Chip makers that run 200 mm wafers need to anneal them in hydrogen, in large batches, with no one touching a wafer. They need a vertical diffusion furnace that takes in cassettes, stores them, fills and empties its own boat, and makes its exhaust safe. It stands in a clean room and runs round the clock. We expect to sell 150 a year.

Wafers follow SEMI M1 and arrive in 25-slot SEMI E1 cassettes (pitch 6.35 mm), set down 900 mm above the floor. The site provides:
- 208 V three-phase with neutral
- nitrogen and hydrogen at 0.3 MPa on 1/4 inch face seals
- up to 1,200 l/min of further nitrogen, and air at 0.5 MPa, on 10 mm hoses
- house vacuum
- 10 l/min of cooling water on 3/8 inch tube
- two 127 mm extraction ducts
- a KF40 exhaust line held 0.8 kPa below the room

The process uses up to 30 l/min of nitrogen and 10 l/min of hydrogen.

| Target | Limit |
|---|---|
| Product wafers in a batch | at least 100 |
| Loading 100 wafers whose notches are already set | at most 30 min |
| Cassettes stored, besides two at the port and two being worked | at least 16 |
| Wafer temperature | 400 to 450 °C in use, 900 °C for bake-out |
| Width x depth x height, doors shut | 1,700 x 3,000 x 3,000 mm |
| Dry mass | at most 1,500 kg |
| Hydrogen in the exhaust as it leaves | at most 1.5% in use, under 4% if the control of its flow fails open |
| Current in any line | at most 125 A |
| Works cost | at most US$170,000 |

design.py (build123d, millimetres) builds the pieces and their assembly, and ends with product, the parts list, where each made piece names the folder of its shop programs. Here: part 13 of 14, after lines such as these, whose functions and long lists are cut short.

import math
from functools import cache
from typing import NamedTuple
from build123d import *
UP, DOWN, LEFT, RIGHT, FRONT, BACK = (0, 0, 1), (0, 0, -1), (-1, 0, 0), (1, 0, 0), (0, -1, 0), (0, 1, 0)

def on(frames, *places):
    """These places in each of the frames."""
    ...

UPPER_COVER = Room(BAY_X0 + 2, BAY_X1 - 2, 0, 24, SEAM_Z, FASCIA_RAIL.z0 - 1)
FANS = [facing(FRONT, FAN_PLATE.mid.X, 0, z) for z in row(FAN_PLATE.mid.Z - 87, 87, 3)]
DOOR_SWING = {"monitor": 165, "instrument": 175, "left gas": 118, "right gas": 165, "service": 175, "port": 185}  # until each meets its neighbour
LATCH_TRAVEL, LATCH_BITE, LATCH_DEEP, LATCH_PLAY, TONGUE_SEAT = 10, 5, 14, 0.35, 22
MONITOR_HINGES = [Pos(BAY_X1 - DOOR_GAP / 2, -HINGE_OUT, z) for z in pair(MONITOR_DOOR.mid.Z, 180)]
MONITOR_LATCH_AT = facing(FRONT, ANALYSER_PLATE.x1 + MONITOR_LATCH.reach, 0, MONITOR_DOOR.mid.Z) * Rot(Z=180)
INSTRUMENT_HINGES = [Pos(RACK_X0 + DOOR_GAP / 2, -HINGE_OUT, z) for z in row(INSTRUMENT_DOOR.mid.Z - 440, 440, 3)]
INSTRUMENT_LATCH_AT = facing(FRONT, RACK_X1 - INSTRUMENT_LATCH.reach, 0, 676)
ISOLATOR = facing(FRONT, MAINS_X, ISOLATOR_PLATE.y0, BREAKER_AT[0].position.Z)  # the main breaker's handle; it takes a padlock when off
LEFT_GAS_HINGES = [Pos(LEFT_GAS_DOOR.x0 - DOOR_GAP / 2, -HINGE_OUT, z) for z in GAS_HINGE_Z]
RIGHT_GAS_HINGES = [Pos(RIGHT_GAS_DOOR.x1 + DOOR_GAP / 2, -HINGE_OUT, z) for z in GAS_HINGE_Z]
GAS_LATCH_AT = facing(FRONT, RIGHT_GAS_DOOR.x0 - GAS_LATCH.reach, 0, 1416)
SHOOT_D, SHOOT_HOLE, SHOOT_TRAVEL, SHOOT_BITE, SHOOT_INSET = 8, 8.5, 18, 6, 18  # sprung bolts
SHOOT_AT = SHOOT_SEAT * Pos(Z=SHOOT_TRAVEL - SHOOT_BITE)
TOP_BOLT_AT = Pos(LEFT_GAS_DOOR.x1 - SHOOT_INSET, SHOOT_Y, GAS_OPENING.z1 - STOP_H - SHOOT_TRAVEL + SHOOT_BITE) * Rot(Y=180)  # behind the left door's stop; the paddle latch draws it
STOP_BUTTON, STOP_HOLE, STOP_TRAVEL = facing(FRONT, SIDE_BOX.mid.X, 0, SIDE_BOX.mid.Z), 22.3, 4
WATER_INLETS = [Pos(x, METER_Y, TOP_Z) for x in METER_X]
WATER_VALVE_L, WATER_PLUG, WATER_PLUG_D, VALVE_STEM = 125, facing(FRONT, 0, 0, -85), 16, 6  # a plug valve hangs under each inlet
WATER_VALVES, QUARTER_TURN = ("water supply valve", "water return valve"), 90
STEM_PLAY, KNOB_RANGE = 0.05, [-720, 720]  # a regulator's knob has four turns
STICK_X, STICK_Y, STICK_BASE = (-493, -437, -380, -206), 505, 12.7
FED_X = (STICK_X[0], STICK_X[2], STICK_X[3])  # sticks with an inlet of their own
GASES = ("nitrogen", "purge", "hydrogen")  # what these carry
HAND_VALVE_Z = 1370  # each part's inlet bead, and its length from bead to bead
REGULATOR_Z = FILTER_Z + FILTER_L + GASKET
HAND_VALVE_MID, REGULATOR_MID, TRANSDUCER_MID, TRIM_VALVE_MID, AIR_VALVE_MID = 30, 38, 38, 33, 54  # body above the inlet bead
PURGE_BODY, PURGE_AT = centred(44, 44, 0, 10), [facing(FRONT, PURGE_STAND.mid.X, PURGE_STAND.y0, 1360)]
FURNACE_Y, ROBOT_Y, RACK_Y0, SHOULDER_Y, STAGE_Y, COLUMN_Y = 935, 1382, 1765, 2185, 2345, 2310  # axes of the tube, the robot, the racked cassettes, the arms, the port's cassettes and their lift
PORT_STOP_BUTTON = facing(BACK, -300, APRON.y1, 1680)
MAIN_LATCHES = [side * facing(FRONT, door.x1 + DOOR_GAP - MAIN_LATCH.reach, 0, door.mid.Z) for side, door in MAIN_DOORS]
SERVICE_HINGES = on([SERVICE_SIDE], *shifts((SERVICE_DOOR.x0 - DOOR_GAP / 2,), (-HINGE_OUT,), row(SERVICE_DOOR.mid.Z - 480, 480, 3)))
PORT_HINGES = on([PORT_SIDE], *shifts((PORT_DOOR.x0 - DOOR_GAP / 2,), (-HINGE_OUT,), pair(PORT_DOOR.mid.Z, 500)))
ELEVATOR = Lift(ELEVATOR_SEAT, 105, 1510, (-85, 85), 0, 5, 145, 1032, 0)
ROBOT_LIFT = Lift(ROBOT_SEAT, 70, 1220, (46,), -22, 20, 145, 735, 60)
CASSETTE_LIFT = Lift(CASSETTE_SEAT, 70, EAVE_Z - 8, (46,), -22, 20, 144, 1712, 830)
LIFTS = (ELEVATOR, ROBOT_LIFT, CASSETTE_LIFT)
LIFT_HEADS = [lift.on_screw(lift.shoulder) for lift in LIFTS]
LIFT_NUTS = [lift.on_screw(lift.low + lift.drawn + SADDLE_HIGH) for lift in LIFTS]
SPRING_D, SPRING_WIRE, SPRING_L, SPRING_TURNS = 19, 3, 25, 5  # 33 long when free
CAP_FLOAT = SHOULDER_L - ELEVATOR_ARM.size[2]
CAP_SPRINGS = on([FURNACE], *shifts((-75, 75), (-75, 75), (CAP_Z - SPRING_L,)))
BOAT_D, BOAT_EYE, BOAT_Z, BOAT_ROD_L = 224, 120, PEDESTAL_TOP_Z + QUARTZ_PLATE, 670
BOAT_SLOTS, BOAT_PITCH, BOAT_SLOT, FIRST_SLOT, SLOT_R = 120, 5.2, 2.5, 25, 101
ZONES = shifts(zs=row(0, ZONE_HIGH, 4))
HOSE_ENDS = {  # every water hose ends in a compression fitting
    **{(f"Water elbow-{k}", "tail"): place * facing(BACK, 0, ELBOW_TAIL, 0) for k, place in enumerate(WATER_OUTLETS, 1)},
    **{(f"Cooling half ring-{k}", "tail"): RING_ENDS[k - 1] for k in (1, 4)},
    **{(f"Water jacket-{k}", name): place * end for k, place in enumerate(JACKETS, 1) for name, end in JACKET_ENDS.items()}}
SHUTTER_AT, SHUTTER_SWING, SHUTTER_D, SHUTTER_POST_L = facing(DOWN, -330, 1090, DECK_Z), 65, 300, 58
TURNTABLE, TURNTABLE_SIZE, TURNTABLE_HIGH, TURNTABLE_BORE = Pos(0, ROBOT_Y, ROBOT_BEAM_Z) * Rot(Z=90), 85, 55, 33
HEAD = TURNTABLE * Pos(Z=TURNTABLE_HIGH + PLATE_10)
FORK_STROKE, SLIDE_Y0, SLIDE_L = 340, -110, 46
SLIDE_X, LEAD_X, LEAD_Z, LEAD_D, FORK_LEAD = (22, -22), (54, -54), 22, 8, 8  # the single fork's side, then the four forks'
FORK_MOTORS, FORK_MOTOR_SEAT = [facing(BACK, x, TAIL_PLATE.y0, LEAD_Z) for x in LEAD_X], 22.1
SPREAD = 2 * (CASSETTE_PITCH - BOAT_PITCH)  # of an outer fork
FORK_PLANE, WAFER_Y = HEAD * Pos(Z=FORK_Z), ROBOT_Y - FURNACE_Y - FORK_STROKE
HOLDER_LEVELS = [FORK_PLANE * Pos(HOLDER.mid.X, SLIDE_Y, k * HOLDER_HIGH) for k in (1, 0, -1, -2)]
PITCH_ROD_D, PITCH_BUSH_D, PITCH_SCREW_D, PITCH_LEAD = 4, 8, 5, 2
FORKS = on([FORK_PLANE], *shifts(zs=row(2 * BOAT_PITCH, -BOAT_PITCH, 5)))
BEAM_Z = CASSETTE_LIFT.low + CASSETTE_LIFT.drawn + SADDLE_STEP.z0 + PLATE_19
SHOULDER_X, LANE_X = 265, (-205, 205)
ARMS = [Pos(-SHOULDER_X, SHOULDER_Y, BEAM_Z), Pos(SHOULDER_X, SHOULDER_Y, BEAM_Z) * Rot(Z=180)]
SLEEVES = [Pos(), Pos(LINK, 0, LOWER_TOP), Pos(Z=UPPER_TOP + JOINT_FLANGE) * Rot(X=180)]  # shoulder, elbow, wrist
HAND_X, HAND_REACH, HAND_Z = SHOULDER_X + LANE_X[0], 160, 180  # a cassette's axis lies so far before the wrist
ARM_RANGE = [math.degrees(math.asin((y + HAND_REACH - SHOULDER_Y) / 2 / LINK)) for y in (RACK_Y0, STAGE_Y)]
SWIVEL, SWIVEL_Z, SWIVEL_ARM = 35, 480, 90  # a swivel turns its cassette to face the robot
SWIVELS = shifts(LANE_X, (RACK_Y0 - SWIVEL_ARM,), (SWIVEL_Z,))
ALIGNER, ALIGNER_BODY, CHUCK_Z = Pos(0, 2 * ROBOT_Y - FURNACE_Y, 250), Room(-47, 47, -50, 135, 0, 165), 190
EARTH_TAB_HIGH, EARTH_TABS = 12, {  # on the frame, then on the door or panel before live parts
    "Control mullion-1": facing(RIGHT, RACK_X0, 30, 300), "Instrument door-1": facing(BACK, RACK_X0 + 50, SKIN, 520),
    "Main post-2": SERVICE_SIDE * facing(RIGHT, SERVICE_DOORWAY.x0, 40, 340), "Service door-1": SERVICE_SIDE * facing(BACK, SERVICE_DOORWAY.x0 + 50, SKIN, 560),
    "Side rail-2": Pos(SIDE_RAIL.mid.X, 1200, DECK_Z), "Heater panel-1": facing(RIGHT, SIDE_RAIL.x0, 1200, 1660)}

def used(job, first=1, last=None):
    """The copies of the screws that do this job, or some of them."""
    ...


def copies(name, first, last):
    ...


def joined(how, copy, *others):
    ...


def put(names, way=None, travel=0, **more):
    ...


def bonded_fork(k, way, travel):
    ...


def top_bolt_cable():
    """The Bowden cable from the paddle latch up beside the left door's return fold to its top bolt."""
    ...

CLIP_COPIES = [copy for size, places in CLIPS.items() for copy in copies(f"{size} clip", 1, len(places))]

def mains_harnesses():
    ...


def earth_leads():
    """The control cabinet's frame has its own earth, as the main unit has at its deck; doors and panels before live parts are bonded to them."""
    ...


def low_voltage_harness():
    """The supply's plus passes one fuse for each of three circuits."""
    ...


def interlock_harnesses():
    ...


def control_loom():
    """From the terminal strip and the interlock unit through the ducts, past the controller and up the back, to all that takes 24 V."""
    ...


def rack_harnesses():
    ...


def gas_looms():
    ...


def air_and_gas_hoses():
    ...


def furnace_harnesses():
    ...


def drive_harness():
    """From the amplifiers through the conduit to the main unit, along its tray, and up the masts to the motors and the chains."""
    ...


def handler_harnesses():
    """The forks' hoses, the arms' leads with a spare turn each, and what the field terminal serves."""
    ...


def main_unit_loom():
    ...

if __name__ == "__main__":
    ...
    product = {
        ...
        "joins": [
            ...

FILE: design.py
            *joined("weld", "Control top-1", "Control rail-2", "Control rail-3", "Control end rail-2", "Control end rail-4"),
            *joined("weld", "Analyser plate-1", "Control rail-2"),
            *joined("weld", "Fan plate-1", "Control post-1", "Control rail-2"),
            *joined("snap", "Upper cover-1", "Flush pull-1", "Flush pull-2"),
            *joined("snap", "Lower cover-1", "Flush pull-3", "Air filter frame-1"),
            *joined("glue", "Cover rail-1", "Pot magnet-1", "Pot magnet-2"),
            *joined("snap", "Monitor door-1", "Monitor latch case-1", *copies("Pressure display", 1, 3), *copies("Meter blank", 1, 5), "Gas alarm unit-1"),
            *joined("snap", "Instrument door-1", "Door latch case-1"),
            *joined("snap", "Isolator plate-1", "Isolator base-1"),
            *joined("snap", "Rack panel-1", "Temperature controller-1", "Overheat detector-1", "Flow readout-1", *copies("Test socket", 1, 5)),
            # Windows are bedded on glazing tape
            *joined("glue", "Instrument door-1", "Instrument window-1"),
            *joined("weld", "Control back skin-1", "Panel rail-1", "Panel rail-2"),
            *joined("weld", "Gas back skin-1", "Panel rail-3", "Panel rail-4"),
            *joined("snap", "Interlock case-1", *copies("Signal socket", 1, 4)),
            *joined("snap", "Terminal plate-1", *copies("Fuse holder", 1, 3)),
            *joined("snap", "Wire duct-1", "Wire duct lid-1"),
            *joined("snap", "Cross duct-1", "Cross duct lid-1"),
            *joined("snap", "Control top-1", *copies("Feedthrough", 1, 4), "Grommet-5"),
            *joined("snap", "Control floor-1", "Mains gland-1"),
            *joined("snap", "Lower bulkhead-1", "Feedthrough-5", "Conduit gland-1", "Mains gland-2", "Pipe seal-1", "Mouth detector-1", *copies("Grommet", 1, 3)),
            *joined("press", "Exhaust pipe-1", "Pipe seal-1"),  # rubber stretched over the pipe
            *joined("snap", "Gas panel-1", "Grommet-4"),
            *joined("snap", "Gas back skin-1", "Grommet-10"),
            *joined("snap", "Gas right skin-1", *copies("Grommet", 6, 9)),
            *joined("snap", "Gas back skin-1", "Hose union-1", "Hose union-2"),
            *joined("glue", "Gas back skin-1", *CLIP_COPIES),
            *joined("weld", "Control top-1", "Drip tray-1"),
            *joined("glue", "Drip tray-1", "Leak sensor-1"),
            *joined("glue", "Heater deck-1", "Leak sensor-2"),
            *joined("weld", "Gas right skin-1", "Long lacing bar-1"),
            *joined("weld", "Gas roof-1", "Tie loop-2", "Tie loop-3", "Draught pipe-1"),
            *joined("weld", "Monitor door-1", "Tie loop-1"),
            *joined("weld", "Cable tray-1", "Cross rail-1", "Cross rail-3", "Cross rail-5"),
            *joined("weld", "Robot mast-1", "Side rail-13", "Side rail-14"),
            *joined("weld", "Stocker mast-1", "Spine rail-1", "Spine rail-2"),
            # Gas cabinet
            *joined("weld", "Gas rail-1", "Gas post-2", "Gas post-4"),
            *joined("weld", "Gas rail-2", "Gas post-1", "Gas post-3"),
            *joined("weld", "Gas rail-3", "Gas post-2", "Gas post-4"),
            *joined("weld", "Gas rail-4", "Gas post-1", "Gas post-3"),
            *joined("weld", "Gas end rail-1", "Gas post-1", "Gas post-4"),
            *joined("weld", "Gas end rail-2", "Gas post-1", "Gas post-4"),
            *joined("weld", "Gas end rail-3", "Gas post-2", "Gas post-3"),
            *joined("weld", "Gas end rail-4", "Gas post-2", "Gas post-3"),
            *joined("weld", "Gas mullion-1", "Gas rail-1", "Gas rail-3"),
            *joined("weld", "Duct strap-1", "Gas post-4", "Gas mullion-1"),
            *joined("weld", "Duct strap-2", "Gas post-4", "Gas mullion-1"),
            *joined("weld", "Gas back skin-1", "Gas post-1", "Gas post-3"),
            *joined("weld", "Gas left skin-1", "Gas post-1", "Gas post-4", "Gas end rail-1", "Gas end rail-2"),
            *joined("weld", "Gas right skin-1", "Gas post-2", "Gas post-3", "Gas end rail-3", "Gas end rail-4"),
            *joined("weld", "Gas roof-1", "Gas rail-3", "Gas rail-4", "Gas end rail-2", "Gas end rail-4"),
            *joined("weld", "Side box hood-1", "Gas right skin-1"),
            *joined("weld", "Side box strip-1", "Gas right skin-1", "Side box hood-1"),
            *joined("weld", "Side box strip-2", "Gas right skin-1", "Side box hood-1"),
            *joined("weld", "Side duct-1", "Gas right skin-1"),
            *joined("weld", "Right gas door-1", "Shoot bolt case-1"),
            *joined("weld", "Left gas door-1", "Shoot bolt case-2"),
            *joined("snap", "Gas post-4", "Post plug-1", "Post plug-2"),
            *joined("snap", "Left gas door-1", "Gas latch case-1"),
            *joined("glue", "Left gas door-1", "Door window-1", "Door window-2"),
            *joined("glue", "Right gas door-1", "Door window-3", "Door window-4", "Tag hook-1", "Tag hook-2"),
            # Gas lines: orbital butt welds
            *joined("weld", "Nitrogen supply line-1", "Male gland-1", "Nut gland-8"),
            *joined("weld", "Purge supply line-1", "Male gland-2", "Nut gland-9"),
            *joined("weld", "Hydrogen supply line-1", "Male gland-3", "Nut gland-10"),
            *joined("weld", "Branch line-1", "Branch transducer-1", "Nut gland-5"),
            *joined("weld", "First outlet line-1", "Nut gland-1", "Weld elbow-2"),
            *joined("weld", "Second outlet line-1", "Nut gland-2", "Weld tee-2"),
            *joined("weld", "Header nipple-1", "Male gland-4", "Weld elbow-1"),
            *joined("weld", "Header nipple-2", "Nut gland-6", "Weld tee-1"),
            *joined("weld", "Header line-1", "Header union-1", "Weld tee-3"),
            *joined("weld", "Mixed gas line-1", "Nut gland-7", "Weld tee-3"),
            *joined("weld", "Weld tee-1", "Header union-1"),
            *joined("weld", "Nut gland-3", "Weld elbow-1"),
            *joined("weld", "Nut gland-4", "Weld tee-1"),
            *joined("weld", "Weld tee-2", "Weld elbow-2", "Weld tee-3"),
            *joined("weld", "Exhaust riser-1", "Exhaust flange-1"),
            *joined("weld", "Gas roof-1", "Extraction collar-1"),
            *joined("weld", "Gas left skin-1", "Detector bracket-1", "Air plate-1"),
            *joined("weld", "Gas right skin-1", "Meter bracket-1"),
            *joined("crimp", "Water drop pipe-1", "Water meter-1", "Water valve-1"),
            *joined("crimp", "Water drop pipe-2", "Water meter-2", "Water valve-2"),
            *joined("crimp", "Water supply pipe-1", "Water meter-1", "Water elbow-1"),
            *joined("crimp", "Water return pipe-1", "Water meter-2", "Water elbow-2"),
            *joined("crimp", "Sample line-1", "Sample filter-1", "Exhaust elbow-1"),
            *joined("crimp", "Trap pipe-1", "Exhaust elbow-1", "Exhaust trap-1"),
            *joined("crimp", "Exhaust trap-1", "Exhaust riser-1", "Dilution flow switch-1", "Exhaust pressure switch-1"),
            *[[f"Hose end-{k}", tube, "crimp"] for k, (tube, _) in enumerate(HOSE_ENDS, 1)],
            *joined("press", "Exhaust riser-1", "Riser sleeve-1"),  # rubber stretched over the pipe
            # Parts of bought units, which come screwed or clipped together by their makers
            *joined("glue", "Purge regulator-1", "Purge dial-1"),
            # Main unit
            *joined("weld", "Main foot plate-1", "Main post-1"),
            *joined("weld", "Main foot plate-2", "Main post-2"),
            *joined("weld", "Main foot plate-3", "Main post-3"),
            *joined("weld", "Main foot plate-4", "Main post-4"),
            *joined("weld", "Main foot plate-5", "Main post-5"),
            *joined("weld", "Main foot plate-6", "Main post-6"),
            *joined("weld", "Main foot plate-7", "Main post-7"),
            *joined("weld", "Main foot plate-8", "Main post-8"),
            *joined("weld", "Side rail-1", "Main post-1", "Main post-2", "Main foot plate-1", "Main foot plate-2"),
            *joined("weld", "Side rail-2", "Main post-1", "Main post-2"),
            *joined("weld", "Side rail-3", "Main post-1", "Main post-2"),
            *joined("weld", "Side rail-4", "Main post-2", "Main post-3", "Main foot plate-2", "Main foot plate-3"),
            *joined("weld", "Side rail-5", "Main post-2", "Main post-3"),
            *joined("weld", "Side rail-6", "Main post-2", "Main post-3"),
            *joined("weld", "Side rail-7", "Main post-3", "Main post-4", "Main foot plate-3", "Main foot plate-4"),
            *joined("weld", "Side rail-8", "Main post-3", "Main post-4"),
            *joined("weld", "Side rail-9", "Main post-3", "Main post-4"),
            *joined("weld", "Side rail-10", "Main post-5", "Main post-6", "Main foot plate-5", "Main foot plate-6"),
            *joined("weld", "Side rail-11", "Main post-5", "Main post-6"),
            *joined("weld", "Side rail-12", "Main post-5", "Main post-6"),
            *joined("weld", "Side rail-13", "Main post-6", "Main post-7", "Main foot plate-6", "Main foot plate-7"),
            *joined("weld", "Side rail-14", "Main post-6", "Main post-7"),
            *joined("weld", "Side rail-15", "Main post-6", "Main post-7"),
            *joined("weld", "Side rail-16", "Main post-7", "Main post-8", "Main foot plate-7", "Main foot plate-8"),
            *joined("weld", "Side rail-17", "Main post-7", "Main post-8"),
            *joined("weld", "Side rail-18", "Main post-7", "Main post-8"),
            *joined("weld", "Cross rail-1", "Main post-1", "Main post-5", "Main foot plate-1", "Main foot plate-5"),
            *joined("weld", "Cross rail-2", "Main post-1", "Main post-5"),
            *joined("weld", "Cross rail-3", "Main post-2", "Main post-6", "Main foot plate-2", "Main foot plate-6"),
            *joined("weld", "Cross rail-4", "Main post-2", "Main post-6"),
            *joined("weld", "Cross rail-5", "Main post-3", "Main post-7", "Main foot plate-3", "Main foot plate-7"),
            *joined("weld", "Cross rail-6", "Main post-3", "Main post-7"),
            *joined("weld", "Cross rail-7", "Main post-4", "Main post-8", "Main foot plate-4", "Main foot plate-8"),
            *joined("weld", "Cross rail-8", "Main post-4", "Main post-8"),
            *joined("weld", "Cross rail-9", "Main post-1", "Main post-5"),
            *joined("weld", "Cross rail-10", "Main post-2", "Main post-6"),
            *joined("weld", "Cross rail-11", "Main post-4", "Main post-8"),
            *joined("weld", "Cross rail-12", "Main post-4", "Main post-8"),
            *joined("weld", "Spine rail-1", "Cross rail-5", "Cross rail-7"),
            *joined("weld", "Spine rail-2", "Cross rail-6", "Cross rail-8"),
            *joined("weld", "Column pad-1", "Side rail-10"),
            *joined("weld", "Column pad-2", "Side rail-11"),
            *joined("weld", "Column pad-3", "Side rail-4"),
            *joined("weld", "Column pad-4", "Side rail-5"),
            *joined("weld", "Column pad-5", "Main post-6", "Cross rail-3"),
            *joined("weld", "Column pad-6", "Main post-6"),
            *joined("weld", "Column pad-7", "Spine rail-1"),
            *joined("weld", "Column pad-8", "Spine rail-2"),
            *joined("weld", "Tie lug-1", "Main post-1", "Main foot plate-1"),
            *joined("weld", "Tie lug-2", "Main post-1"),
            *joined("weld", "Tie lug-3", "Main post-5", "Main foot plate-5"),
            *joined("weld", "Tie lug-4", "Main post-5"),
            *joined("weld", "Bay floor-1", "Side rail-1", "Side rail-10", "Cross rail-1", "Cross rail-3"),
            *joined("weld", "Bay floor-2", "Side rail-4", "Side rail-13", "Cross rail-3", "Cross rail-5"),
            *joined("weld", "Bay floor-3", "Side rail-16", "Cross rail-5", "Cross rail-7", "Spine rail-1"),
            *joined("weld", "Lower bulkhead-1", "Main post-1", "Main post-5", "Cross rail-1", "Cross rail-9"),
            *joined("weld", "Upper bulkhead-1", "Main post-1", "Main post-5", "Cross rail-2", "Cross rail-9"),
            *joined("weld", "Upper bulkhead-2", "Main post-2", "Main post-6", "Cross rail-4", "Cross rail-10"),
            *joined("weld", "Main roof-1", "Extraction collar-2"),
            *joined("snap", "Console panel-1", "Main controller-1"),
            *joined("snap", "Service door-1", "Door latch case-2"),
            *joined("snap", "Port door-1", "Door latch case-3"),
            *joined("glue", "Port door-1", "Port window-1"),
            *joined("weld", "Control mullion-1", *copies("Left hinge pin", 1, 3), "Right hinge pin-4", "Right hinge pin-5"),
            *joined("weld", "Gas mullion-1", *copies("Left hinge pin", 4, 6)),
            *joined("weld", "Main post-2", *copies("Left hinge pin", 7, 9)),
            *joined("weld", "Main post-8", "Left hinge pin-10", "Left hinge pin-11"),
            *joined("weld", "Gas post-2", *copies("Right hinge pin", 1, 3)),
            *joined("weld", "Front sill-1", "Door stop-1"),
            *joined("weld", "Gas rail-3", "Door stop-2", "Door stop-3"),
            *joined("weld", "Side rail-2", "Door stop-4"),
            *joined("weld", "Cross rail-12", "Door stop-5"),
            *joined("weld", "Control rail-2", "Door stop-6"),
            *[[f"Earth tab-{k}", copy, "weld"] for k, copy in enumerate(EARTH_TABS, 1)],
            *joined("glue", "Gas door seal-1", "Gas rail-1", "Gas rail-3", "Gas mullion-1"),
            *joined("glue", "Service door seal-1", "Side rail-1", "Side rail-2", "Main post-1", "Main post-2"),
            *joined("weld", "Main post-2", "Tie loop-5"),
            *joined("weld", "Service door-1", "Tie loop-4"),
            *joined("weld", "Instrument door-1", *copies("Left hinge socket", 1, 3)),
            *joined("weld", "Left gas door-1", *copies("Left hinge socket", 4, 6)),
            *joined("weld", "Service door-1", *copies("Left hinge socket", 7, 9)),
            *joined("weld", "Port door-1", "Left hinge socket-10", "Left hinge socket-11"),
            *joined("weld", "Right gas door-1", *copies("Right hinge socket", 1, 3)),
            *joined("weld", "Monitor door-1", "Right hinge socket-4", "Right hinge socket-5"),
            # Lifts
            *joined("press", "Elevator screw-1", "Fixed support race-1", "Free support race-1"),
            *joined("press", "Robot screw-1", "Fixed support race-2", "Free support race-2"),
            *joined("press", "Cassette screw-1", "Fixed support race-3", "Free support race-3"),
            *joined("clamp", "Lift coupling-1", "Elevator screw-1", "Lift motor shaft-1"),
            *joined("clamp", "Lift coupling-2", "Robot screw-1", "Lift motor shaft-2"),
            *joined("clamp", "Lift coupling-3", "Cassette screw-1", "Lift motor shaft-3"),
            # Quartzware is fused; it stands in shallow seats so that it lifts out for etching
            *joined("weld", "Pedestal plate-1", "Boat pin-4", *copies("Pedestal rod", 1, 3)),
            *joined("weld", "Pedestal fin-1", *copies("Pedestal rod", 1, 3)),
            *joined("weld", "Pedestal fin-2", *copies("Pedestal rod", 1, 3)),
            *joined("weld", "Pedestal fin-3", *copies("Pedestal rod", 1, 3)),
            *joined("weld", "Pedestal fin-4", *copies("Pedestal rod", 1, 3)),
            *joined("weld", "Pedestal plate-2", *copies("Pedestal rod", 1, 3), *copies("Boat pin", 1, 3)),
            *joined("weld", "Process tube-1", "Guide eye-1", "Guide eye-2"),
            *joined("glue", "Boat plate-1", *copies("Boat rod", 1, 4)),
            *joined("glue", "Boat plate-2", *copies("Boat rod", 1, 4)),  # set in carbide cement and fired into one
            *joined("rests", "Seal cap-1", "Pedestal plate-1"),
            *joined("rests", "Pedestal plate-2", "Boat plate-1"),
            *joined("weld", "Heater deck-1", "Cross rail-9", "Cross rail-10"),
            # Manifold
            *joined("weld", "Manifold-1", "Inlet port-1", "Inlet port-2", "Exhaust stub-1", *copies("Cooling half ring", 1, 4)),
            *joined("weld", "Cooling half ring-1", "Cooling half ring-2"),
            *joined("weld", "Cooling half ring-3", "Cooling half ring-4"),
            *joined("weld", "Ring link-1", "Cooling half ring-2", "Cooling half ring-3"),
            *joined("weld", "Lower bulkhead-1", "Scavenger duct-1"),
            *joined("weld", "Inlet port-1", "Male gland-6"),
            *joined("weld", "Feed line-1", "Male gland-5", "Nut gland-11"),
            *joined("press", "Injector seal-1", "Gas injector-1"),  # an O-ring grips the quartz, which is pushed in by hand
            *joined("press", "Injector seal-2", "Profile thermocouple-1"),
            *joined("crimp", "Exhaust union-1", "Exhaust stub-1"),
            *joined("crimp", "Exhaust pipe-1", "Exhaust elbow-1", "Exhaust union-1"),
            *joined("weld", "Heater shell-1", "Heater flange-1", "Heater lid-1"),

            *joined("solder", "Heater shell-1", "Water jacket-1", "Water jacket-2"),
            *joined("weld", "Heating coil-1", "Coil terminal-1", "Coil terminal-2"),
            *joined("weld", "Heating coil-2", "Coil terminal-3", "Coil terminal-4"),
            *joined("weld", "Heating coil-3", "Coil terminal-5", "Coil terminal-6"),
            *joined("weld", "Heating coil-4", "Coil terminal-7", "Coil terminal-8"),
            *joined("glue", "Lining ring-2", "Lining ring-1"),
            *joined("glue", "Lining ring-3", "Lining ring-2"),
            *joined("glue", "Lining ring-4", "Lining ring-3"),
            *joined("glue", "Lining plug-1", "Lining ring-4"),
            *joined("glue", "Heater flange-1", "Throat ring-1", "Lining ring-1"),
            *[[f"Coil terminal-{k}", f"Terminal bush-{k}", "glue"] for k in range(1, 9)],
            *[join for ring in copies("Lining ring", 1, 4) for join in joined("glue", ring, *copies("Coil comb", 1, 6))],
            *joined("glue", "Lining ring-1", "Terminal bush-1", "Terminal bush-2"),
            *joined("glue", "Lining ring-2", "Terminal bush-3", "Terminal bush-4"),
            *joined("glue", "Lining ring-3", "Terminal bush-5", "Terminal bush-6"),
            *joined("glue", "Lining ring-4", "Terminal bush-7", "Terminal bush-8"),
            *[[f"Zone thermocouple-{k}", f"Lining ring-{k}", "glue"] for k in range(1, len(ZONES) + 1)],
            # Wafer robot
            # Rods, bushes and nuts are set in retaining compound, the nuts with the forks at the boat's pitch
            *joined("glue", "Stack carriage-1", "Pitch rod-1", "Pitch rod-2"),
            *joined("glue", "Outer holder-1", "Pitch bush-1", "Pitch bush-2", "Outer pitch nut-1"),
            *joined("glue", "Inner holder-1", "Pitch bush-3", "Pitch bush-4", "Inner pitch nut-1"),
            *joined("glue", "Inner holder-2", "Pitch bush-5", "Pitch bush-6", "Inner pitch nut-2"),
            *joined("glue", "Outer holder-2", "Pitch bush-7", "Pitch bush-8", "Outer pitch nut-2"),
            *joined("glue", "Outer holder-1", "Wafer fork-1"),
            *joined("glue", "Inner holder-1", "Wafer fork-2"),
            *joined("glue", "Middle finger-1", "Wafer fork-3"),
            *joined("glue", "Inner holder-2", "Wafer fork-4"),
            *joined("glue", "Outer holder-2", "Wafer fork-5"),
            *[[f"{piece}-{k}", f"Wafer fork-{k}", "glue"] for piece in ("Fork strip", "Fork tail block") for k in range(1, len(FORKS) + 1)],
            # Cassette transfer and stocker
            *joined("press", "Shoulder sleeve-1", "Shoulder bearing-1", "Shoulder bearing-2", "Shoulder pulley-1"),
            *joined("press", "Joint sleeve-1", "Joint bearing-1", "Joint bearing-2", "Sleeve pulley-1"),
            *joined("press", "Joint sleeve-2", "Joint bearing-3", "Joint bearing-4"),
            *joined("press", "Shoulder sleeve-2", "Shoulder bearing-3", "Shoulder bearing-4", "Shoulder pulley-2"),
            *joined("press", "Joint sleeve-3", "Joint bearing-5", "Joint bearing-6", "Sleeve pulley-2"),
            *joined("press", "Joint sleeve-4", "Joint bearing-7", "Joint bearing-8"),
            *joined("press", "Shoulder shaft-1", "Shoulder bearing race-1", "Shoulder bearing race-2"),
            *joined("press", "Joint shaft-1", "Joint bearing race-1", "Joint bearing race-2"),
            *joined("press", "Wrist shaft-1", "Joint bearing race-3", "Joint bearing race-4"),
            *joined("press", "Shoulder shaft-2", "Shoulder bearing race-3", "Shoulder bearing race-4"),
            *joined("press", "Joint shaft-2", "Joint bearing race-5", "Joint bearing race-6"),
            *joined("press", "Wrist shaft-2", "Joint bearing race-7", "Joint bearing race-8"),
            *joined("clamp", "Arm coupling-1", "Shoulder shaft-1", "Arm motor shaft-1"),
            *joined("clamp", "Arm coupling-2", "Shoulder shaft-2", "Arm motor shaft-2"),
            *joined("weld", "Rear shelf-1", "Rear rack wall-1", "Rear rack wall-2"),
            *joined("weld", "Rear shelf-2", "Rear rack wall-1", "Rear rack wall-2"),
            *joined("weld", "Rear shelf-3", "Rear rack wall-1", "Rear rack wall-2"),
            *joined("weld", "Rear shelf-4", "Rear rack wall-1", "Rear rack wall-2"),
            *joined("weld", "Rear shelf-5", "Rear rack wall-1", "Rear rack wall-2"),
            *joined("weld", "Rear shelf-6", "Rear rack wall-1", "Rear rack wall-2"),
            *joined("weld", "Rear shelf-7", "Rear rack wall-1", "Rear rack wall-2"),
            *joined("weld", "Rack back-1", *copies("Rear shelf", 2, 7)),
            *joined("weld", "Rear rack wall-1", "Swivel bracket-1"),
            *joined("weld", "Rear rack wall-2", "Swivel bracket-2"),
            *joined("weld", "Rear shelf-1", "Rear nest plate-1"),
            *joined("weld", "Rear shelf-2", "Rear nest plate-2"),
            *joined("weld", "Rear shelf-3", "Rear nest plate-3"),
            *joined("weld", "Rear shelf-4", "Rear nest plate-4"),
            *joined("weld", "Rear shelf-5", "Rear nest plate-5"),
            *joined("weld", "Rear shelf-6", "Rear nest plate-6"),
            *joined("weld", "Rear shelf-7", "Rear nest plate-7"),
            *joined("weld", "Front shelf-1", "Front nest plate-1", "Shelf beam-1"),
            *joined("weld", "Front shelf-2", "Front nest plate-2", "Shelf beam-2"),
            *joined("weld", "Front shelf-3", "Front nest plate-3", "Shelf beam-3"),
            *joined("rests", "Swivel stage-1", "Cassette-1"),
            *joined("rests", "Swivel stage-2", "Cassette-2"),
            *joined("rests", "Boat rod-4", "Wafer-1"),
            *joined("rests", "Boat rod-3", "Wafer-1"),
            *joined("rests", "Boat rod-1", "Wafer-1"),
            *joined("rests", "Boat rod-2", "Wafer-1"),
            *joined("rests", "Cassette-1", "Wafer-2"),
            *joined("rests", "Aligner chuck-1", "Wafer-3"),
        ],
        "joints": [
            {"name": "upper cover", "type": "slide", "on": "frame", "moves": "upper cover", "at": UPPER_COVER.mid, "axis": FRONT, "range": [0, 600], "loose": True},
            {"name": "monitor door", "type": "hinge", "on": "frame", "moves": "monitor door", "at": MONITOR_HINGES[0].position, "axis": UP, "range": [0, DOOR_SWING["monitor"]], "after": {"monitor latch": LATCH_TRAVEL}, "holds_by": "hand"},
            {"name": "monitor latch", "type": "slide", "on": "monitor door", "moves": "monitor latch", "at": MONITOR_LATCH_AT.position, "axis": RIGHT, "range": [0, LATCH_TRAVEL], "holds_by": ["Monitor latch case-1", "Monitor latch bolt-1"]},
            {"name": "instrument door", "type": "hinge", "on": "frame", "moves": "instrument door", "at": INSTRUMENT_HINGES[0].position, "axis": DOWN, "range": [0, DOOR_SWING["instrument"]], "after": {"instrument latch": LATCH_TRAVEL}, "holds_by": "hand"},
            {"name": "instrument latch", "type": "slide", "on": "instrument door", "moves": "instrument latch", "at": INSTRUMENT_LATCH_AT.position, "axis": LEFT, "range": [0, LATCH_TRAVEL], "holds_by": ["Door latch case-1", "Instrument latch bolt-1"]},
            {"name": "isolator", "type": "hinge", "on": "frame", "moves": "isolator", "at": ISOLATOR.position, "axis": FRONT, "range": [0, QUARTER_TURN], "holds_by": ["Isolator base-1", "Isolator handle-1"]},
            *[{"name": fan, "type": "hinge", "on": "frame", "moves": fan, "at": place.position, "axis": FRONT} for fan, place in zip(("lower fan", "middle fan", "upper fan"), FANS)],
            {"name": "left gas door", "type": "hinge", "on": "frame", "moves": "left gas door", "at": LEFT_GAS_HINGES[0].position, "axis": DOWN, "range": [0, DOOR_SWING["left gas"]], "after": {"gas latch": LATCH_TRAVEL}, "holds_by": "hand"},
            {"name": "gas latch", "type": "slide", "on": "left gas door", "moves": "gas latch", "at": GAS_LATCH_AT.position, "axis": LEFT, "range": [0, LATCH_TRAVEL], "holds_by": ["Gas latch case-1", "Gas latch bolt-1"]},
            {"name": "right gas door", "type": "hinge", "on": "frame", "moves": "right gas door", "at": RIGHT_GAS_HINGES[0].position, "axis": UP, "range": [0, DOOR_SWING["right gas"]], "after": {"gas latch": LATCH_TRAVEL, "left gas door": 90, "shoot bolt": SHOOT_TRAVEL}, "holds_by": "hand"},
            {"name": "shoot bolt", "type": "slide", "on": "right gas door", "moves": "shoot bolt", "at": SHOOT_AT.position, "axis": UP, "range": [0, SHOOT_TRAVEL], "holds_by": ["Shoot bolt case-1", "Shoot bolt-1"]},
            {"name": "top bolt", "type": "slide", "on": "left gas door", "moves": "top bolt", "at": TOP_BOLT_AT.position, "axis": DOWN, "range": [0, LATCH_TRAVEL]},
            {"name": "service door", "type": "hinge", "on": "frame", "moves": "service door", "at": SERVICE_HINGES[0].position, "axis": DOWN, "range": [0, DOOR_SWING["service"]], "after": {"service latch": LATCH_TRAVEL}, "holds_by": "hand"},
            {"name": "service latch", "type": "slide", "on": "service door", "moves": "service latch", "at": MAIN_LATCHES[0].position, "axis": BACK, "range": [0, LATCH_TRAVEL], "holds_by": ["Door latch case-2", "Main latch bolt-1"]},
            {"name": "port door", "type": "hinge", "on": "frame", "moves": "port door", "at": PORT_HINGES[0].position, "axis": DOWN, "range": [0, DOOR_SWING["port"]], "after": {"port latch": LATCH_TRAVEL}, "holds_by": "hand"},
            {"name": "port latch", "type": "slide", "on": "port door", "moves": "port latch", "at": MAIN_LATCHES[1].position, "axis": RIGHT, "range": [0, LATCH_TRAVEL], "holds_by": ["Door latch case-3", "Main latch bolt-2"]},
            {"name": "utility stop", "type": "slide", "on": "frame", "moves": "utility stop", "at": STOP_BUTTON.position, "axis": BACK, "range": [0, STOP_TRAVEL], "holds_by": ["Stop switch-1", "Grey stop button-1"]},
            {"name": "port stop", "type": "slide", "on": "frame", "moves": "port stop", "at": PORT_STOP_BUTTON.position, "axis": FRONT, "range": [0, STOP_TRAVEL], "holds_by": ["Stop switch-2", "Red stop button-1"]},
            *[{"name": f"{gas} valve", "type": "hinge", "on": "frame", "moves": f"{gas} valve", "at": (x, STICK_Y, HAND_VALVE_Z + HAND_VALVE_MID), "axis": FRONT, "range": [0, QUARTER_TURN],
               "holds_by": [f"Hand valve-{k}", f"Hand valve lever-{k}"]} for k, (gas, x) in enumerate(zip(GASES, FED_X), 1)],
            *[{"name": f"{gas} regulator", "type": "hinge", "on": "frame", "moves": f"{gas} regulator", "at": (x, STICK_Y, REGULATOR_Z + REGULATOR_MID), "axis": BACK, "range": KNOB_RANGE,
               "holds_by": [f"Gas regulator-{k}", f"Regulator knob-{k}"]} for k, (gas, x) in enumerate(zip(GASES, FED_X), 1)],
            {"name": "dilution regulator", "type": "hinge", "on": "frame", "moves": "dilution regulator", "at": PURGE_AT[0].position, "axis": BACK, "range": KNOB_RANGE, "holds_by": ["Purge regulator-1", "Purge knob-1"]},
            *[{"name": name, "type": "hinge", "on": "frame", "moves": name, "at": (inlet * WATER_PLUG).position, "axis": BACK, "range": [0, QUARTER_TURN], "holds_by": [f"Water valve-{k}", f"Water valve handle-{k}"]}
              for k, (name, inlet) in enumerate(zip(WATER_VALVES, WATER_INLETS), 1)],
            {"name": "elevator", "type": "slide", "on": "frame", "moves": "elevator", "at": LIFT_NUTS[0].position, "axis": UP, "range": [0, ELEVATOR.stroke], "after": {"shutter": SHUTTER_SWING}},
            *[{"name": name, "type": "slide", "on": "frame", "moves": name, "at": nut.position, "axis": UP, "range": [-lift.drawn, lift.stroke - lift.drawn]}
              for name, lift, nut in zip(("robot lift", "cassette lift"), LIFTS[1:], LIFT_NUTS[1:])],
            *[{"name": name, "type": "hinge", "on": "frame", "moves": name, "at": head.position, "axis": DOWN} for name, head in zip(("elevator screw", "robot screw", "cassette screw"), LIFT_HEADS)],
            {"name": "cap float", "type": "slide", "on": "elevator", "moves": "cap", "at": CAP_SPRINGS[0].position, "axis": DOWN, "range": [0, CAP_FLOAT]},
            {"name": "shutter", "type": "hinge", "on": "frame", "moves": "shutter", "at": SHUTTER_AT.position, "axis": UP, "range": [0, SHUTTER_SWING]},
            {"name": "robot turn", "type": "hinge", "on": "robot lift", "moves": "robot head", "at": TURNTABLE.position, "axis": UP, "range": [-90 - SWIVEL, 90]},
            *[joint for slide, screw, motor in zip(("single fork", "four forks"), ("single fork screw", "four fork screw"), on([HEAD], *FORK_MOTORS)) for joint in (
                {"name": slide, "type": "slide", "on": "robot head", "moves": slide, "at": motor.position, "axis": LEFT, "range": [0, FORK_STROKE], "after": {"robot turn": 90, "robot lift": 300}},
                {"name": screw, "type": "hinge", "on": "robot head", "moves": screw, "at": motor.position, "axis": RIGHT})],
            *[{"name": fork, "type": "slide", "on": "four forks", "moves": fork, "at": level.position, "axis": way, "range": [0, share * SPREAD]}
              for fork, level, way, share in zip(("top fork", "upper fork", "lower fork", "bottom fork"), HOLDER_LEVELS, (UP, UP, DOWN, DOWN), (1, 0.5, 0.5, 1))],
            {"name": "pitch screw", "type": "hinge", "on": "four forks", "moves": "pitch screw", "at": HOLDER_LEVELS[0].position, "axis": DOWN},
            *[joint for side, arm, way in zip(("left", "right"), ARMS, (UP, DOWN)) for joint in (
                {"name": f"{side} arm", "type": "hinge", "on": "cassette lift", "moves": f"{side} lower link", "at": arm.position, "axis": way, "range": ARM_RANGE},
                {"name": f"{side} elbow", "type": "hinge", "on": f"{side} lower link", "moves": f"{side} upper link", "at": (arm * SLEEVES[1]).position, "axis": way, "range": [-2 * a for a in ARM_RANGE[::-1]]},
                {"name": f"{side} wrist", "type": "hinge", "on": f"{side} upper link", "moves": f"{side} hand", "at": (arm * SLEEVES[2]).position, "axis": way, "range": ARM_RANGE})],
            *[{"name": name, "type": "hinge", "on": "frame", "moves": name, "at": place.position, "axis": way, "range": [0, SWIVEL]}
              for name, place, way in zip(("left swivel", "right swivel"), SWIVELS, (UP, DOWN))],
            {"name": "aligner chuck", "type": "hinge", "on": "frame", "moves": "aligner chuck", "at": ALIGNER.position, "axis": UP},
        ],
        "stops": [
            *[{"joint": name, "at": end * lift.stroke - lift.drawn, "between": [f"Guide block-{first + end}", f"Lift buffer-{2 * k + 1 + end}"]}
              for k, (name, lift, first) in enumerate(zip(("elevator", "robot lift", "cassette lift"), LIFTS, (3, 5, 7))) for end in (0, 1)],
            {"joint": "cap float", "at": 0, "between": ["Cap bolt-1", "Elevator arm-1"]},
            {"joint": "cap float", "at": CAP_FLOAT, "between": ["Seal cap-1", "Elevator arm-1"]},
            *[{"joint": slide, "at": at, "between": [carriage, plate]} for slide, carriage in (("single fork", "Single carriage-1"), ("four forks", "Stack carriage-1"))
              for at, plate in ((0, "Tail plate-1"), (FORK_STROKE, "Nose plate-1"))],
            {"joint": "top fork", "at": 0, "between": ["Outer holder-1", "Inner holder-1"]},
            {"joint": "top fork", "at": SPREAD, "between": ["Outer holder-1", "Pitch plate-1"]},
        ],
        "couples": [
            {"follows": "top bolt", "drive": "gas latch", "ratio": 1, "cable": True},
            {"follows": "elevator screw", "drive": "elevator", "ratio": 360 / ELEVATOR.lead, "between": ["Elevator screw-1", "Elevator nut-1"], "unit": True},
            {"follows": "robot screw", "drive": "robot lift", "ratio": 360 / ROBOT_LIFT.lead, "between": ["Robot screw-1", "Lift nut-1"], "unit": True},
            {"follows": "cassette screw", "drive": "cassette lift", "ratio": 360 / CASSETTE_LIFT.lead, "between": ["Cassette screw-1", "Lift nut-2"], "unit": True},
            {"follows": "single fork screw", "drive": "single fork", "ratio": 360 / FORK_LEAD, "between": ["Fork screw-1", "Fork nut-1"], "unit": True},
            {"follows": "four fork screw", "drive": "four forks", "ratio": 360 / FORK_LEAD, "between": ["Fork screw-2", "Fork nut-2"], "unit": True},
            {"follows": "pitch screw", "drive": "top fork", "ratio": 360 / PITCH_LEAD, "between": ["Pitch screw-1", "Outer pitch nut-1"], "unit": True},
            *[{"follows": fork, "drive": "pitch screw", "ratio": share * PITCH_LEAD / 360, "between": [nut, "Pitch screw-1"], "unit": True}
              for fork, nut, share in (("upper fork", "Inner pitch nut-1", 0.5), ("lower fork", "Inner pitch nut-2", 0.5), ("bottom fork", "Outer pitch nut-2", 1))],
            # Each link carries its belt round a pulley that stands still, so that the hand moves in a straight line
            *[couple for k, side in enumerate(("left", "right"), 1) for couple in (
                {"follows": f"{side} elbow", "drive": f"{side} arm", "ratio": -2, "between": [f"Elbow pulley-{k}", f"Shoulder pulley-{k}"], "belt": f"Arm belt-{2 * k - 1}", "planet": True},
                {"follows": f"{side} wrist", "drive": f"{side} elbow", "ratio": -0.5, "between": [f"Wrist pulley-{k}", f"Sleeve pulley-{k}"], "belt": f"Arm belt-{2 * k}", "planet": True})],
        ],
        "followers": [{"joint": "cap float", "between": ["Seal cap-1", "Manifold-1"], "toward": -1}],
        "bends": [[f"{name} energy chain-1", copy] for k, name in enumerate(("Robot", "Stocker"), 1) for copy in (f"Chain anchor-{k}", *used("Anchor screw", k, k))],  # the anchor is fast to its chain, whose bend rolls along
        "springs": [
            *[{"copy": f"Cap spring-{k}", "from": ["elevator", seat.position], "to": ["cap", seat.position + (0, 0, SPRING_L)]} for k, seat in enumerate(CAP_SPRINGS, 1)],
        ],
        "cables": [top_bolt_cable()],
        "drives": [
            *[{"joint": fan, "by": [f"Fan frame-{k}", f"Fan rotor-{k}"], "rated": 0.005, "peak": 0.01, "speed": 18000, "brake": False} for k, fan in enumerate(("lower fan", "middle fan", "upper fan"), 1)],
            # 1.27 N m rated and 3.8 peak, through ball screws of 90% efficiency
            {"joint": "elevator", "by": ["Lift motor-1", "Lift motor shaft-1"], "rated": 1430, "peak": 4290, "speed": 150, "brake": True},
            {"joint": "robot lift", "by": ["Lift motor-2", "Lift motor shaft-2"], "rated": 355, "peak": 1070, "speed": 300, "brake": True},
            {"joint": "cassette lift", "by": ["Lift motor-3", "Lift motor shaft-3"], "rated": 355, "peak": 1070, "speed": 220, "brake": True},
            {"joint": "shutter", "by": ["Shutter actuator-1", "Shutter table-1"], "rated": 4.6, "peak": 4.6, "speed": 45, "brake": False},
            {"joint": "robot turn", "by": ["Robot turn drive-1", "Robot turntable-1"], "rated": 2.8, "peak": 2.8, "speed": 120, "brake": False},
            *[{"joint": slide, "by": [f"Fork motor-{k}", f"Fork screw-{k}"], "rated": 50, "peak": 120, "speed": 160, "brake": False} for k, slide in enumerate(("single fork", "four forks"), 1)],
            {"joint": "top fork", "by": ["Pitch motor-1", "Pitch screw-1"], "rated": 20, "peak": 40, "speed": 4, "brake": False},
            *[drive for k, side in enumerate(("left", "right"), 1) for drive in (
                {"joint": f"{side} arm", "by": [f"Arm motor-{k}", f"Arm motor shaft-{k}"], "rated": 3.5, "peak": 4, "speed": 60, "brake": False},
                {"joint": f"{side} swivel", "by": [f"Swivel actuator-{k}", f"Swivel table-{k}"], "rated": 0.9, "peak": 0.9, "speed": 45, "brake": False})],
            {"joint": "aligner chuck", "by": ["Wafer aligner-1", "Aligner chuck-1"], "rated": 0.1, "peak": 0.2, "speed": 360, "brake": False},
        ],
        "tools": [
            {"on": "Boat plate-1", "at": (0, FURNACE_Y, BOAT_Z + BOAT_ROD_L / 2), "payload_kg": 6.4},  # 120 wafers
            {"on": "Wafer fork-3", "at": (FORK_PLANE * Pos(Y=WAFER_Y)).position, "payload_kg": 0.053},
            {"on": "Wafer fork-1", "at": (FORK_PLANE * Pos(0, WAFER_Y, 2 * BOAT_PITCH)).position, "payload_kg": 0.21},  # the four forks' wafers
            *[{"on": f"Cassette hand-{k}", "at": (x, SHOULDER_Y - HAND_REACH, BEAM_Z + HAND_Z), "payload_kg": 2.3} for k, x in enumerate(LANE_X, 1)],
        ],
        # Supplies
        #   208 V, three lines, neutral and earth, 105 A: site -> mains gland -> mains terminal -> main breaker, which is worked and locked off from a plate of its own; all mains terminals in the cabinet are IP20
        #   120 V, 50 A a zone: breaker -> heater contactor -> 63 A fuse and thyristor unit -> heating coil -> mains terminal's last pole (Heater cables) -> breaker's neutral pole (Neutral return)
        #   208 V, 10 A twice: breaker -> circuit protector -> servo amplifiers (Servo feed) and control transformer (Transformer feed)
        #   100 V, 8 A twice: transformer -> the three fan filters (Fan filter feed), and -> backup supply -> oxygen analyser and DC supply
        #   24 V, three fuses of 5 A: A controllers, instruments and cabinet fans; B gas cabinet and main unit; C drives
        #   Earth: mains terminal -> control cabinet's sill and heater deck; from the frames to the instrument door, the service door and the heater panel
        # Loads and inputs
        #   Lift motors with their brakes, and their encoders on screened pairs of their own: servo amplifiers; robot and arm motors: stepper drivers (Motor cables), all on the controller's CAN card
        #   Flow controllers, transducers, pilot valves: cards 3, 4 and 2 (Flow, Pressure and Valve loom); the pilots work the gas valves, the shutter and the swivels
        #   Screen, field terminal, signal tower: card 1 (Main unit loom); zone and profile thermocouples: temperature controller and overheat detector
        #   Home sensors, the end switches of shutter and swivels, the port's seat switches, the aligner, and the vacuum of forks and chuck: field terminal (Lift sensor leads, Stocker leads)
        #   Home sensors of the robot's turn, slides and pitch: first stepper driver; arm motors, their 5 V encoders, home sensors and the hands' cassette sensors: second stepper driver -> arm board (Arm leads)
        #   Both stop buttons: safety relay, fed from the breaker's fused line-side tap; it drops the breaker's undervoltage release and the backup supply's output, so that all is dead (Emergency-off leads)
        #   It re-arms only when the isolator is turned to reset with the contactor's mirror contact shut; with the service and port doors it lets the drives have torque and, by the dump valve, air
        #   Interlock board: hydrogen flows only with gas doors shut, draught (suction, dilution and no overpressure in the tube), no alarm from either detector, low oxygen and the cap sealed;
        #   the sample valve is shut while it flows, and the analyser reads the last sample, which is shut in;
        #   the contactor closes only with water flowing, both leak sensors dry and no zone too hot; a stop button cuts both
        "harnesses": [*mains_harnesses(), *earth_leads(), low_voltage_harness(), *interlock_harnesses(), control_loom(), *rack_harnesses(), *gas_looms(), *air_and_gas_hoses(), *furnace_harnesses(),
                      drive_harness(), *handler_harnesses(), main_unit_loom()],
        "order": [
            # The three welded frames are set on their feet and bolted together
            put(["Front sill-1"]),
            put(["Control post-1"], UP, 40),
            put(["Control post-3"], UP, 1190),
            put(["Control mullion-1"], UP, 1160),
            put(["Control rail-2"], UP, 50),
            put([*copies("Control end rail", 1, 4)], UP, 1200),
            put(["Control post-2"], UP, 1190),
            put(["Control post-4"], UP, 1190),
            put(["Control rail-1"], UP, 1200),
            put(["Control mullion-2"], UP, 1160),
            put(["Control rail-3"], UP, 50),
            put([*copies("Foot plate", 1, 4)], DOWN, 20),
            put(["Fascia rail-1"], FRONT, 50),
            put(["Cover rail-1"], FRONT, 40),
            put(["Cover strip-1", "Cover strip-2"], FRONT, 10),
            put(["Control back skin-1"], LEFT, 1500),
            put(["Control floor-1"], path=[(0, 0, 5), (-1500, 0, 0)]),
            put(["Shelf bearer-1", "Shelf bearer-2"], LEFT, 940),
            put(["Rack angle-1", "Rack angle-2"], UP, 520),
            put(["Panel rail-1", "Panel rail-2"], UP, 1080),
            put(["Analyser plate-1"], FRONT, 30),
            put(["Fan plate-1"], FRONT, 10),
            put(["Control side skin-1"], LEFT, 10),
            put(["Control side skin-2"], RIGHT, 10),
            put(["Control top-1"], UP, 10),
            put(["Drip tray-1"], UP, 10),
            put(["Door stop-1"], FRONT, 30),
            put(["Door stop-6"], FRONT, 30),
            put(["Earth tab-1"], FRONT, 50),
            put([*copies("Left hinge pin", 1, 3)], FRONT, 30),
            put(["Right hinge pin-4", "Right hinge pin-5"], FRONT, 40),
            put([*copies("Levelling foot", 1, 4)], DOWN, 60),
            {"group": "gas cabinet", "steps": [
                put(["Gas rail-1"]),
                put(["Gas post-4"], UP, 30),
                put(["Gas post-2"], UP, 1230),
                put(["Gas mullion-1"], UP, 1210),
                put(["Duct strap-1", "Duct strap-2"], UP, 1030),
                put(["Gas rail-3"], UP, 30),
                put([*copies("Gas end rail", 1, 4)], UP, 1230),
                put(["Gas back skin-1"], BACK, 10),
                put(["Gas post-1"], UP, 1230),
                put(["Gas post-3"], UP, 1230),
                put(["Gas rail-2"], BACK, 50),
                put(["Gas rail-4"], UP, 30),
                put(["Panel rail-3", "Panel rail-4"], UP, 1190),
                put(["Gas left skin-1"], UP, 1230),
                put(["Gas right skin-1"], UP, 1230),
                put(["Detector bracket-1"], path=[(30, 0, 0), (0, 0, 430)]),
                put(["Air plate-1"], path=[(30, 0, 0), (0, 0, 1080)]),
                put(["Meter bracket-1"], path=[(-30, 0, 0), (0, 0, 890)]),
                put(["Long lacing bar-1"], path=[(-40, 0, 0), (0, -200, 0)]),
                put(["Gas roof-1"], UP, 10),
                put(["Tie loop-2", "Tie loop-3"], path=[(0, 0, -30), (0, -200, 0)]),
                put(["Draught pipe-1"], path=[(0, 0, -60), (0, -160, 0)]),
                put(["Extraction collar-1"], UP, 40),
                put(["Side box hood-1"], UP, 1260),
                put(["Side box strip-1", "Side box strip-2"], FRONT, 30),
                put(["Side duct-1"], UP, 690),
                put(["Door stop-2", "Door stop-3"], FRONT, 30),
                put([*copies("Left hinge pin", 4, 6)], FRONT, 30),
                put([*copies("Right hinge pin", 1, 3)], FRONT, 40),
            ]},
            put(["@gas cabinet"], UP, 40),
            put([*used("Stack screw", 1, 1)], path=[(0, 0, 35), (0, -60, 0)]),
            put([*used("Stack screw", 2, 2)], path=[(0, 0, 35), (0, 30, 0)]),
            put([*used("Stack screw", 3, 3)], path=[(0, 0, 35), (0, -60, 0)]),
            put([*used("Stack screw", 4, 4)], path=[(0, 0, 35), (0, 30, 0)]),
            put(["Water elbow-1", "Water elbow-2"], FRONT, 640),
            put(copies("Gas bulkhead", 1, 3), path=[(0, 0, -60), (0, -130, 0)]),
            *[put([f"Water valve-{k}", f"Water valve handle-{k}"], path=[(0, 0, -60), (0, -300, 0)]) for k in (1, 2)],
            put(copies("Bulkhead nut", 1, 5), UP, 40),
            put(copies("Bulkhead nut", 6, 7), BACK, 70),
            put(["Grommet-7", "Grommet-9"], path=[(-80, 0, 0), (0, -120, 0)]),
            put(["Post plug-1", "Post plug-2"], FRONT, 30),
            {"group": "main frame", "steps": [
                put(["Main post-1"]),
                put([*copies("Main post", 2, 8)], UP, 2410),
                put([*copies("Side rail", 1, 18)], UP, 2420),
                put(["Cross rail-9", "Cross rail-10"], UP, 1120),
                put(["Heater deck-1"], UP, 1070),
                put([*copies("Cross rail", 1, 8)], FRONT, 2010),
                put(["Cross rail-11", "Cross rail-12"], FRONT, 2010),
                put(["Spine rail-1", "Spine rail-2"], UP, 2420),
                put([*copies("Main foot plate", 1, 8)], DOWN, 20),
                put([*copies("Bay floor", 1, 3)], FRONT, 1970),
                put(["Upper bulkhead-1"], FRONT, 10),
                put(["Upper bulkhead-2"], path=[(0, 5, 0), (0, 0, 1070)]),
                put(["Column pad-1"], LEFT, 870),
                put(["Column pad-2"], LEFT, 870),
                put(["Column pad-3"], LEFT, 60),
                put(["Column pad-4"], LEFT, 60),
                put(["Column pad-5"], BACK, 1410),
                put(["Column pad-6"], BACK, 1410),
                put(["Column pad-7"], BACK, 380),
                put(["Column pad-8"], BACK, 380),
                put(["Cable tray-1"], FRONT, 1500),
                put(["Robot mast-1"], UP, 2420),
                put(["Stocker mast-1"], UP, 2420),
                put(["Lower bulkhead-1"], FRONT, 10),
                put(["Scavenger duct-1"], FRONT, 10),
                put([*copies("Tie lug", 1, 4)], UP, 2420),
                put(["Door stop-4"], LEFT, 80),
                put(["Earth tab-3", "Earth tab-5"], LEFT, 130),
                put(["Tie loop-5"], path=[(0, -60, 0), (-140, 0, 0)]),
                put(["Door stop-5"], BACK, 30),
                put([*copies("Left hinge pin", 7, 9)], LEFT, 80),
                put(["Left hinge pin-10", "Left hinge pin-11"], BACK, 30),
                put([*copies("Levelling foot", 5, 12)], DOWN, 60),
            ]},
            put(["@main frame"], BACK, 60),
            put([*used("Tie screw")], BACK, 2030),
            # What the harnesses pass through
            put(["Mains gland-1"], path=[(0, 0, 60), (0, -540, 0)]),
            put(["Feedthrough-1", "Feedthrough-2", "Grommet-5"], path=[(0, 0, 60), (200, 0, 0), (0, -560, 0)]),
            put(["Feedthrough-3", "Feedthrough-4"], path=[(0, 0, 60), (0, -560, 0)]),
            put(["Grommet-6", "Grommet-8"], path=[(40, 0, 0), (0, -340, 0)]),
            put(["Grommet-10"], FRONT, 580),
            put(["Hose union-1", "Hose union-2"], BACK, 80),
            put(CLIP_COPIES, path=[(0, -60, 0), (150, 0, 0), (0, -520, 0)]),
            put(["Leak sensor-1"], path=[(0, 0, 60), (0, -340, 0)]),
            put(["Feedthrough-5", "Conduit gland-1", "Mains gland-2", "Mouth detector-1", *copies("Grommet", 1, 3)], path=[(0, 160, 0), (-360, 0, 0)]),
            put(["Pipe seal-1"], path=[(0, 160, 0), (260, 0, 0)]),
            # Boat elevator and seal cap
            {"group": "elevator", "steps": [
                put(["Elevator column-1"]),
                put(["Elevator rail-1", "Elevator rail-2"], UP, 1370),
                put([*used("Elevator rail screw")], LEFT, 40),
                put(["Guide block-1"], UP, 1370),
                put(["Guide block-3"], UP, 1370),
                put(["Guide block-2"], UP, 1270),
                put(["Guide block-4"], UP, 1270),
                put(["Lift buffer-1", "Lift buffer-2"], LEFT, 50),
                put(["Home sensor-1"], RIGHT, 30),
                put(["Door switch-5"], LEFT, 50),
                put(used("Door switch screw", 9, 10), LEFT, 50),
                put(["Elevator saddle-1"], UP, 1370),
                put([*used("Block screw", 1, 16)], LEFT, 40),
                put(["Elevator screw-1", "Elevator nut-1"], UP, 1400),
                put([*used("Elevator nut screw")], UP, 1180),
                put(["Fixed support-1", "Fixed support race-1"], UP, 120),
                put([*used("Fixed support screw", 1, 4)], LEFT, 80),
                put(["Free support-1", "Free support race-1"], DOWN, 30),
                put([*used("Free support screw", 1, 2)], LEFT, 80),
                put(["Lift coupling-1"], UP, 80),
                put(["Motor plate-1"], UP, 40),
                put([*used("Motor plate screw", 1, 2)], RIGHT, 40),
                put(["Lift motor-1", "Lift motor shaft-1"], UP, 60),
                put([*used("Lift motor screw", 1, 4)], UP, 150),
                put([*used("Lift hub screw", 1, 2)], LEFT, 60),
                put([*copies("Shield post", 1, 4)], LEFT, 90),
                put(["Heat shield-1"], FRONT, 220),
                put([*used("Shield screw")], LEFT, 30),
            ]},
            put(["@elevator"], path=[(-10, 0, 0), (0, 0, 2400)]),
            put([*used("Pad screw", 1, 4)], RIGHT, 380),
            {"group": "seal cap", "steps": [
                put(["Elevator arm-1"]),
                put(["Elevator cheek-1", "Elevator cheek-2"], UP, 100),
                put([*copies("Cap bolt", 7, 8)], FRONT, 50),
                put([*copies("Cap bolt", 11, 12)], BACK, 50),
                put([*copies("Cap spring", 1, 4)], UP, 140),
                put(["Seal cap-1"], UP, 110),
                put([*copies("Cap bolt", 1, 4)], DOWN, 110),
                put(["Main seal-1"], UP, 100),
            ]},
            put(["@seal cap"], LEFT, 1120),
            put([*copies("Cap bolt", 5, 6)], path=[(0, -41, 0), (430, 0, 0)]),
            put([*copies("Cap bolt", 9, 10)], path=[(0, 41, 0), (430, 0, 0)]),
            # Wafer robot
            put(["Field terminal-1"], UP, 2450),
            put(used("Field terminal screw"), UP, 2450),
            {"group": "robot lift", "steps": [
                put(["Robot column-1"]),
                put(["Robot rail-1"], UP, 1080),
                put([*used("Robot rail screw")], LEFT, 40),
                put(["Guide block-5"], UP, 1020),
                put(["Guide block-6"], UP, 920),
                put(["Lift buffer-3", "Lift buffer-4"], LEFT, 50),
                put(["Home sensor-2"], RIGHT, 30),
                put(["Lift saddle-1"], UP, 1020),
                put([*used("Block screw", 17, 24)], LEFT, 40),
                put(["Robot screw-1", "Lift nut-1"], UP, 1110),
                put([*used("Lift nut screw", 1, 4)], UP, 830),
                put(["Fixed support-2", "Fixed support race-2"], UP, 130),
                put([*used("Fixed support screw", 5, 8)], LEFT, 80),
                put(["Free support-2", "Free support race-2"], DOWN, 30),
                put([*used("Free support screw", 3, 4)], LEFT, 80),
                put(["Lift coupling-2"], UP, 90),
                put(["Motor plate-2"], UP, 50),
                put([*used("Motor plate screw", 3, 4)], RIGHT, 40),
                put(["Lift motor-2", "Lift motor shaft-2"], UP, 60),
                put([*used("Lift motor screw", 5, 8)], UP, 150),
                put([*used("Lift hub screw", 3, 4)], LEFT, 60),
                put(["Lift cover-1"], FRONT, 150),
                put([*used("Robot cover screw")], FRONT, 20),
            ]},
            put(["@robot lift"], path=[(0, 100, 0), (0, 0, 2400)]),
            put([*used("Pad screw", 9, 12)], RIGHT, 390),
            {"group": "wafer robot", "steps": [
                put(["Robot beam-1"]),
                put(["Robot turn drive-1", "Robot turntable-1"], UP, 10),
                put([*used("Turn drive screw")], UP, 80),
                {"group": "head base", "steps": [
                    put(["Head base-1"]),
                    put(["Tail plate-1"], UP, 10),
                    put([*used("End plate screw", 1, 1), *used("End plate screw", 3, 3)], DOWN, 30),
                    put(["Slide sensor-1", "Slide sensor-2"], RIGHT, 20),
                    put(["Fork motor-1", "Fork screw-1"], RIGHT, 410),
                    put(["Fork motor-2", "Fork screw-2"], RIGHT, 460),
                    put([*used("Fork motor screw")], LEFT, 420),
                ]},
                put(["@head base"], UP, 10),
                put([*used("Head screw")], UP, 70),
                put(["Fork rail-1", "Fork rail-2"], UP, 50),
                put([*used("Fork rail screw")], UP, 60),
                put(["Fork block-1", "Fork block-2"], LEFT, 400),
                put(["Single carriage-1"], LEFT, 400),
                put(["Stack carriage-1"], LEFT, 400),
                put([*used("Fork block screw")], UP, 90),
                put(["Fork nut-1", "Fork nut-2"], LEFT, 380),
                put([*used("Fork nut screw")], LEFT, 370),
                put(["Nose plate-1"], LEFT, 20),
                put([*used("End plate screw", 2, 2), *used("End plate screw", 4, 4)], DOWN, 100),
                put(["Pitch rod-1", "Pitch rod-2"], UP, 70),
                {"group": "bottom fork", "steps": [
                    put(["Outer holder-2"]),
                    put(["Pitch bush-7", "Pitch bush-8"], UP, 20),
                    *bonded_fork(5, UP, 10),
                ]},
                put(["@bottom fork"], UP, 70),
                {"group": "lower fork", "steps": [
                    put(["Inner holder-2"]),
                    put(["Pitch bush-5", "Pitch bush-6"], UP, 20),
                    *bonded_fork(4, UP, 20),
                ]},
                put(["@lower fork"], UP, 50),
                put(["Middle finger-1"], UP, 40),
                put([*used("Finger screw")], UP, 50),
                *bonded_fork(3, UP, 40),
                {"group": "upper fork", "steps": [
                    put(["Inner holder-1"]),
                    put(["Pitch bush-3", "Pitch bush-4"], UP, 20),
                    *bonded_fork(2, BACK, 70),
                ]},
                put(["@upper fork"], UP, 40),
                {"group": "top fork", "steps": [
                    put(["Outer holder-1"]),
                    put(["Pitch bush-1", "Pitch bush-2"], UP, 20),
                    *bonded_fork(1, FRONT, 110),
                ]},
                put(["@top fork"], UP, 30),
                {"group": "pitch drive", "steps": [
                    put(["Pitch plate-1"]),
                    put(["Slide sensor-3"], UP, 20),
                    put(["Pitch motor-1", "Pitch screw-1", *copies("Outer pitch nut", 1, 2), *copies("Inner pitch nut", 1, 2)], UP, 70),
                    put([*used("Pitch motor screw")], DOWN, 70),
                ]},
                put(["@pitch drive"], UP, 70),
                put([*used("Pitch plate screw")], UP, 50),
            ]},
            put(["@wafer robot"], UP, 2190),
            put([*used("Beam screw", 1, 3)], UP, 2200),
            put(["Robot energy chain-1"], UP, 2400),
            put(["Chain anchor-1"], UP, 2250),
            put(used("Chain screw", 1, 1), path=[(0, -40, 0), (0, 0, 1900)]),
            put(used("Anchor screw", 1, 1), path=[(0, 40, 0), (0, 0, 2200)]),
            put(["Side filter-1"], UP, 2390),
            put([*used("Pad screw", 5, 8)], LEFT, 380),
            # Heater, tube and boat
            put(["Manifold hanger-1"], path=[(0, 0, -60), (0, 1830, 0)]),
            put(["Manifold hanger-2"], path=[(0, 0, -60), (0, 1830, 0)]),
            put(["Manifold hanger-3"], path=[(0, 0, -60), (0, 1550, 0)]),
            put(["Manifold hanger-4"], path=[(0, 0, -60), (0, 1550, 0)]),
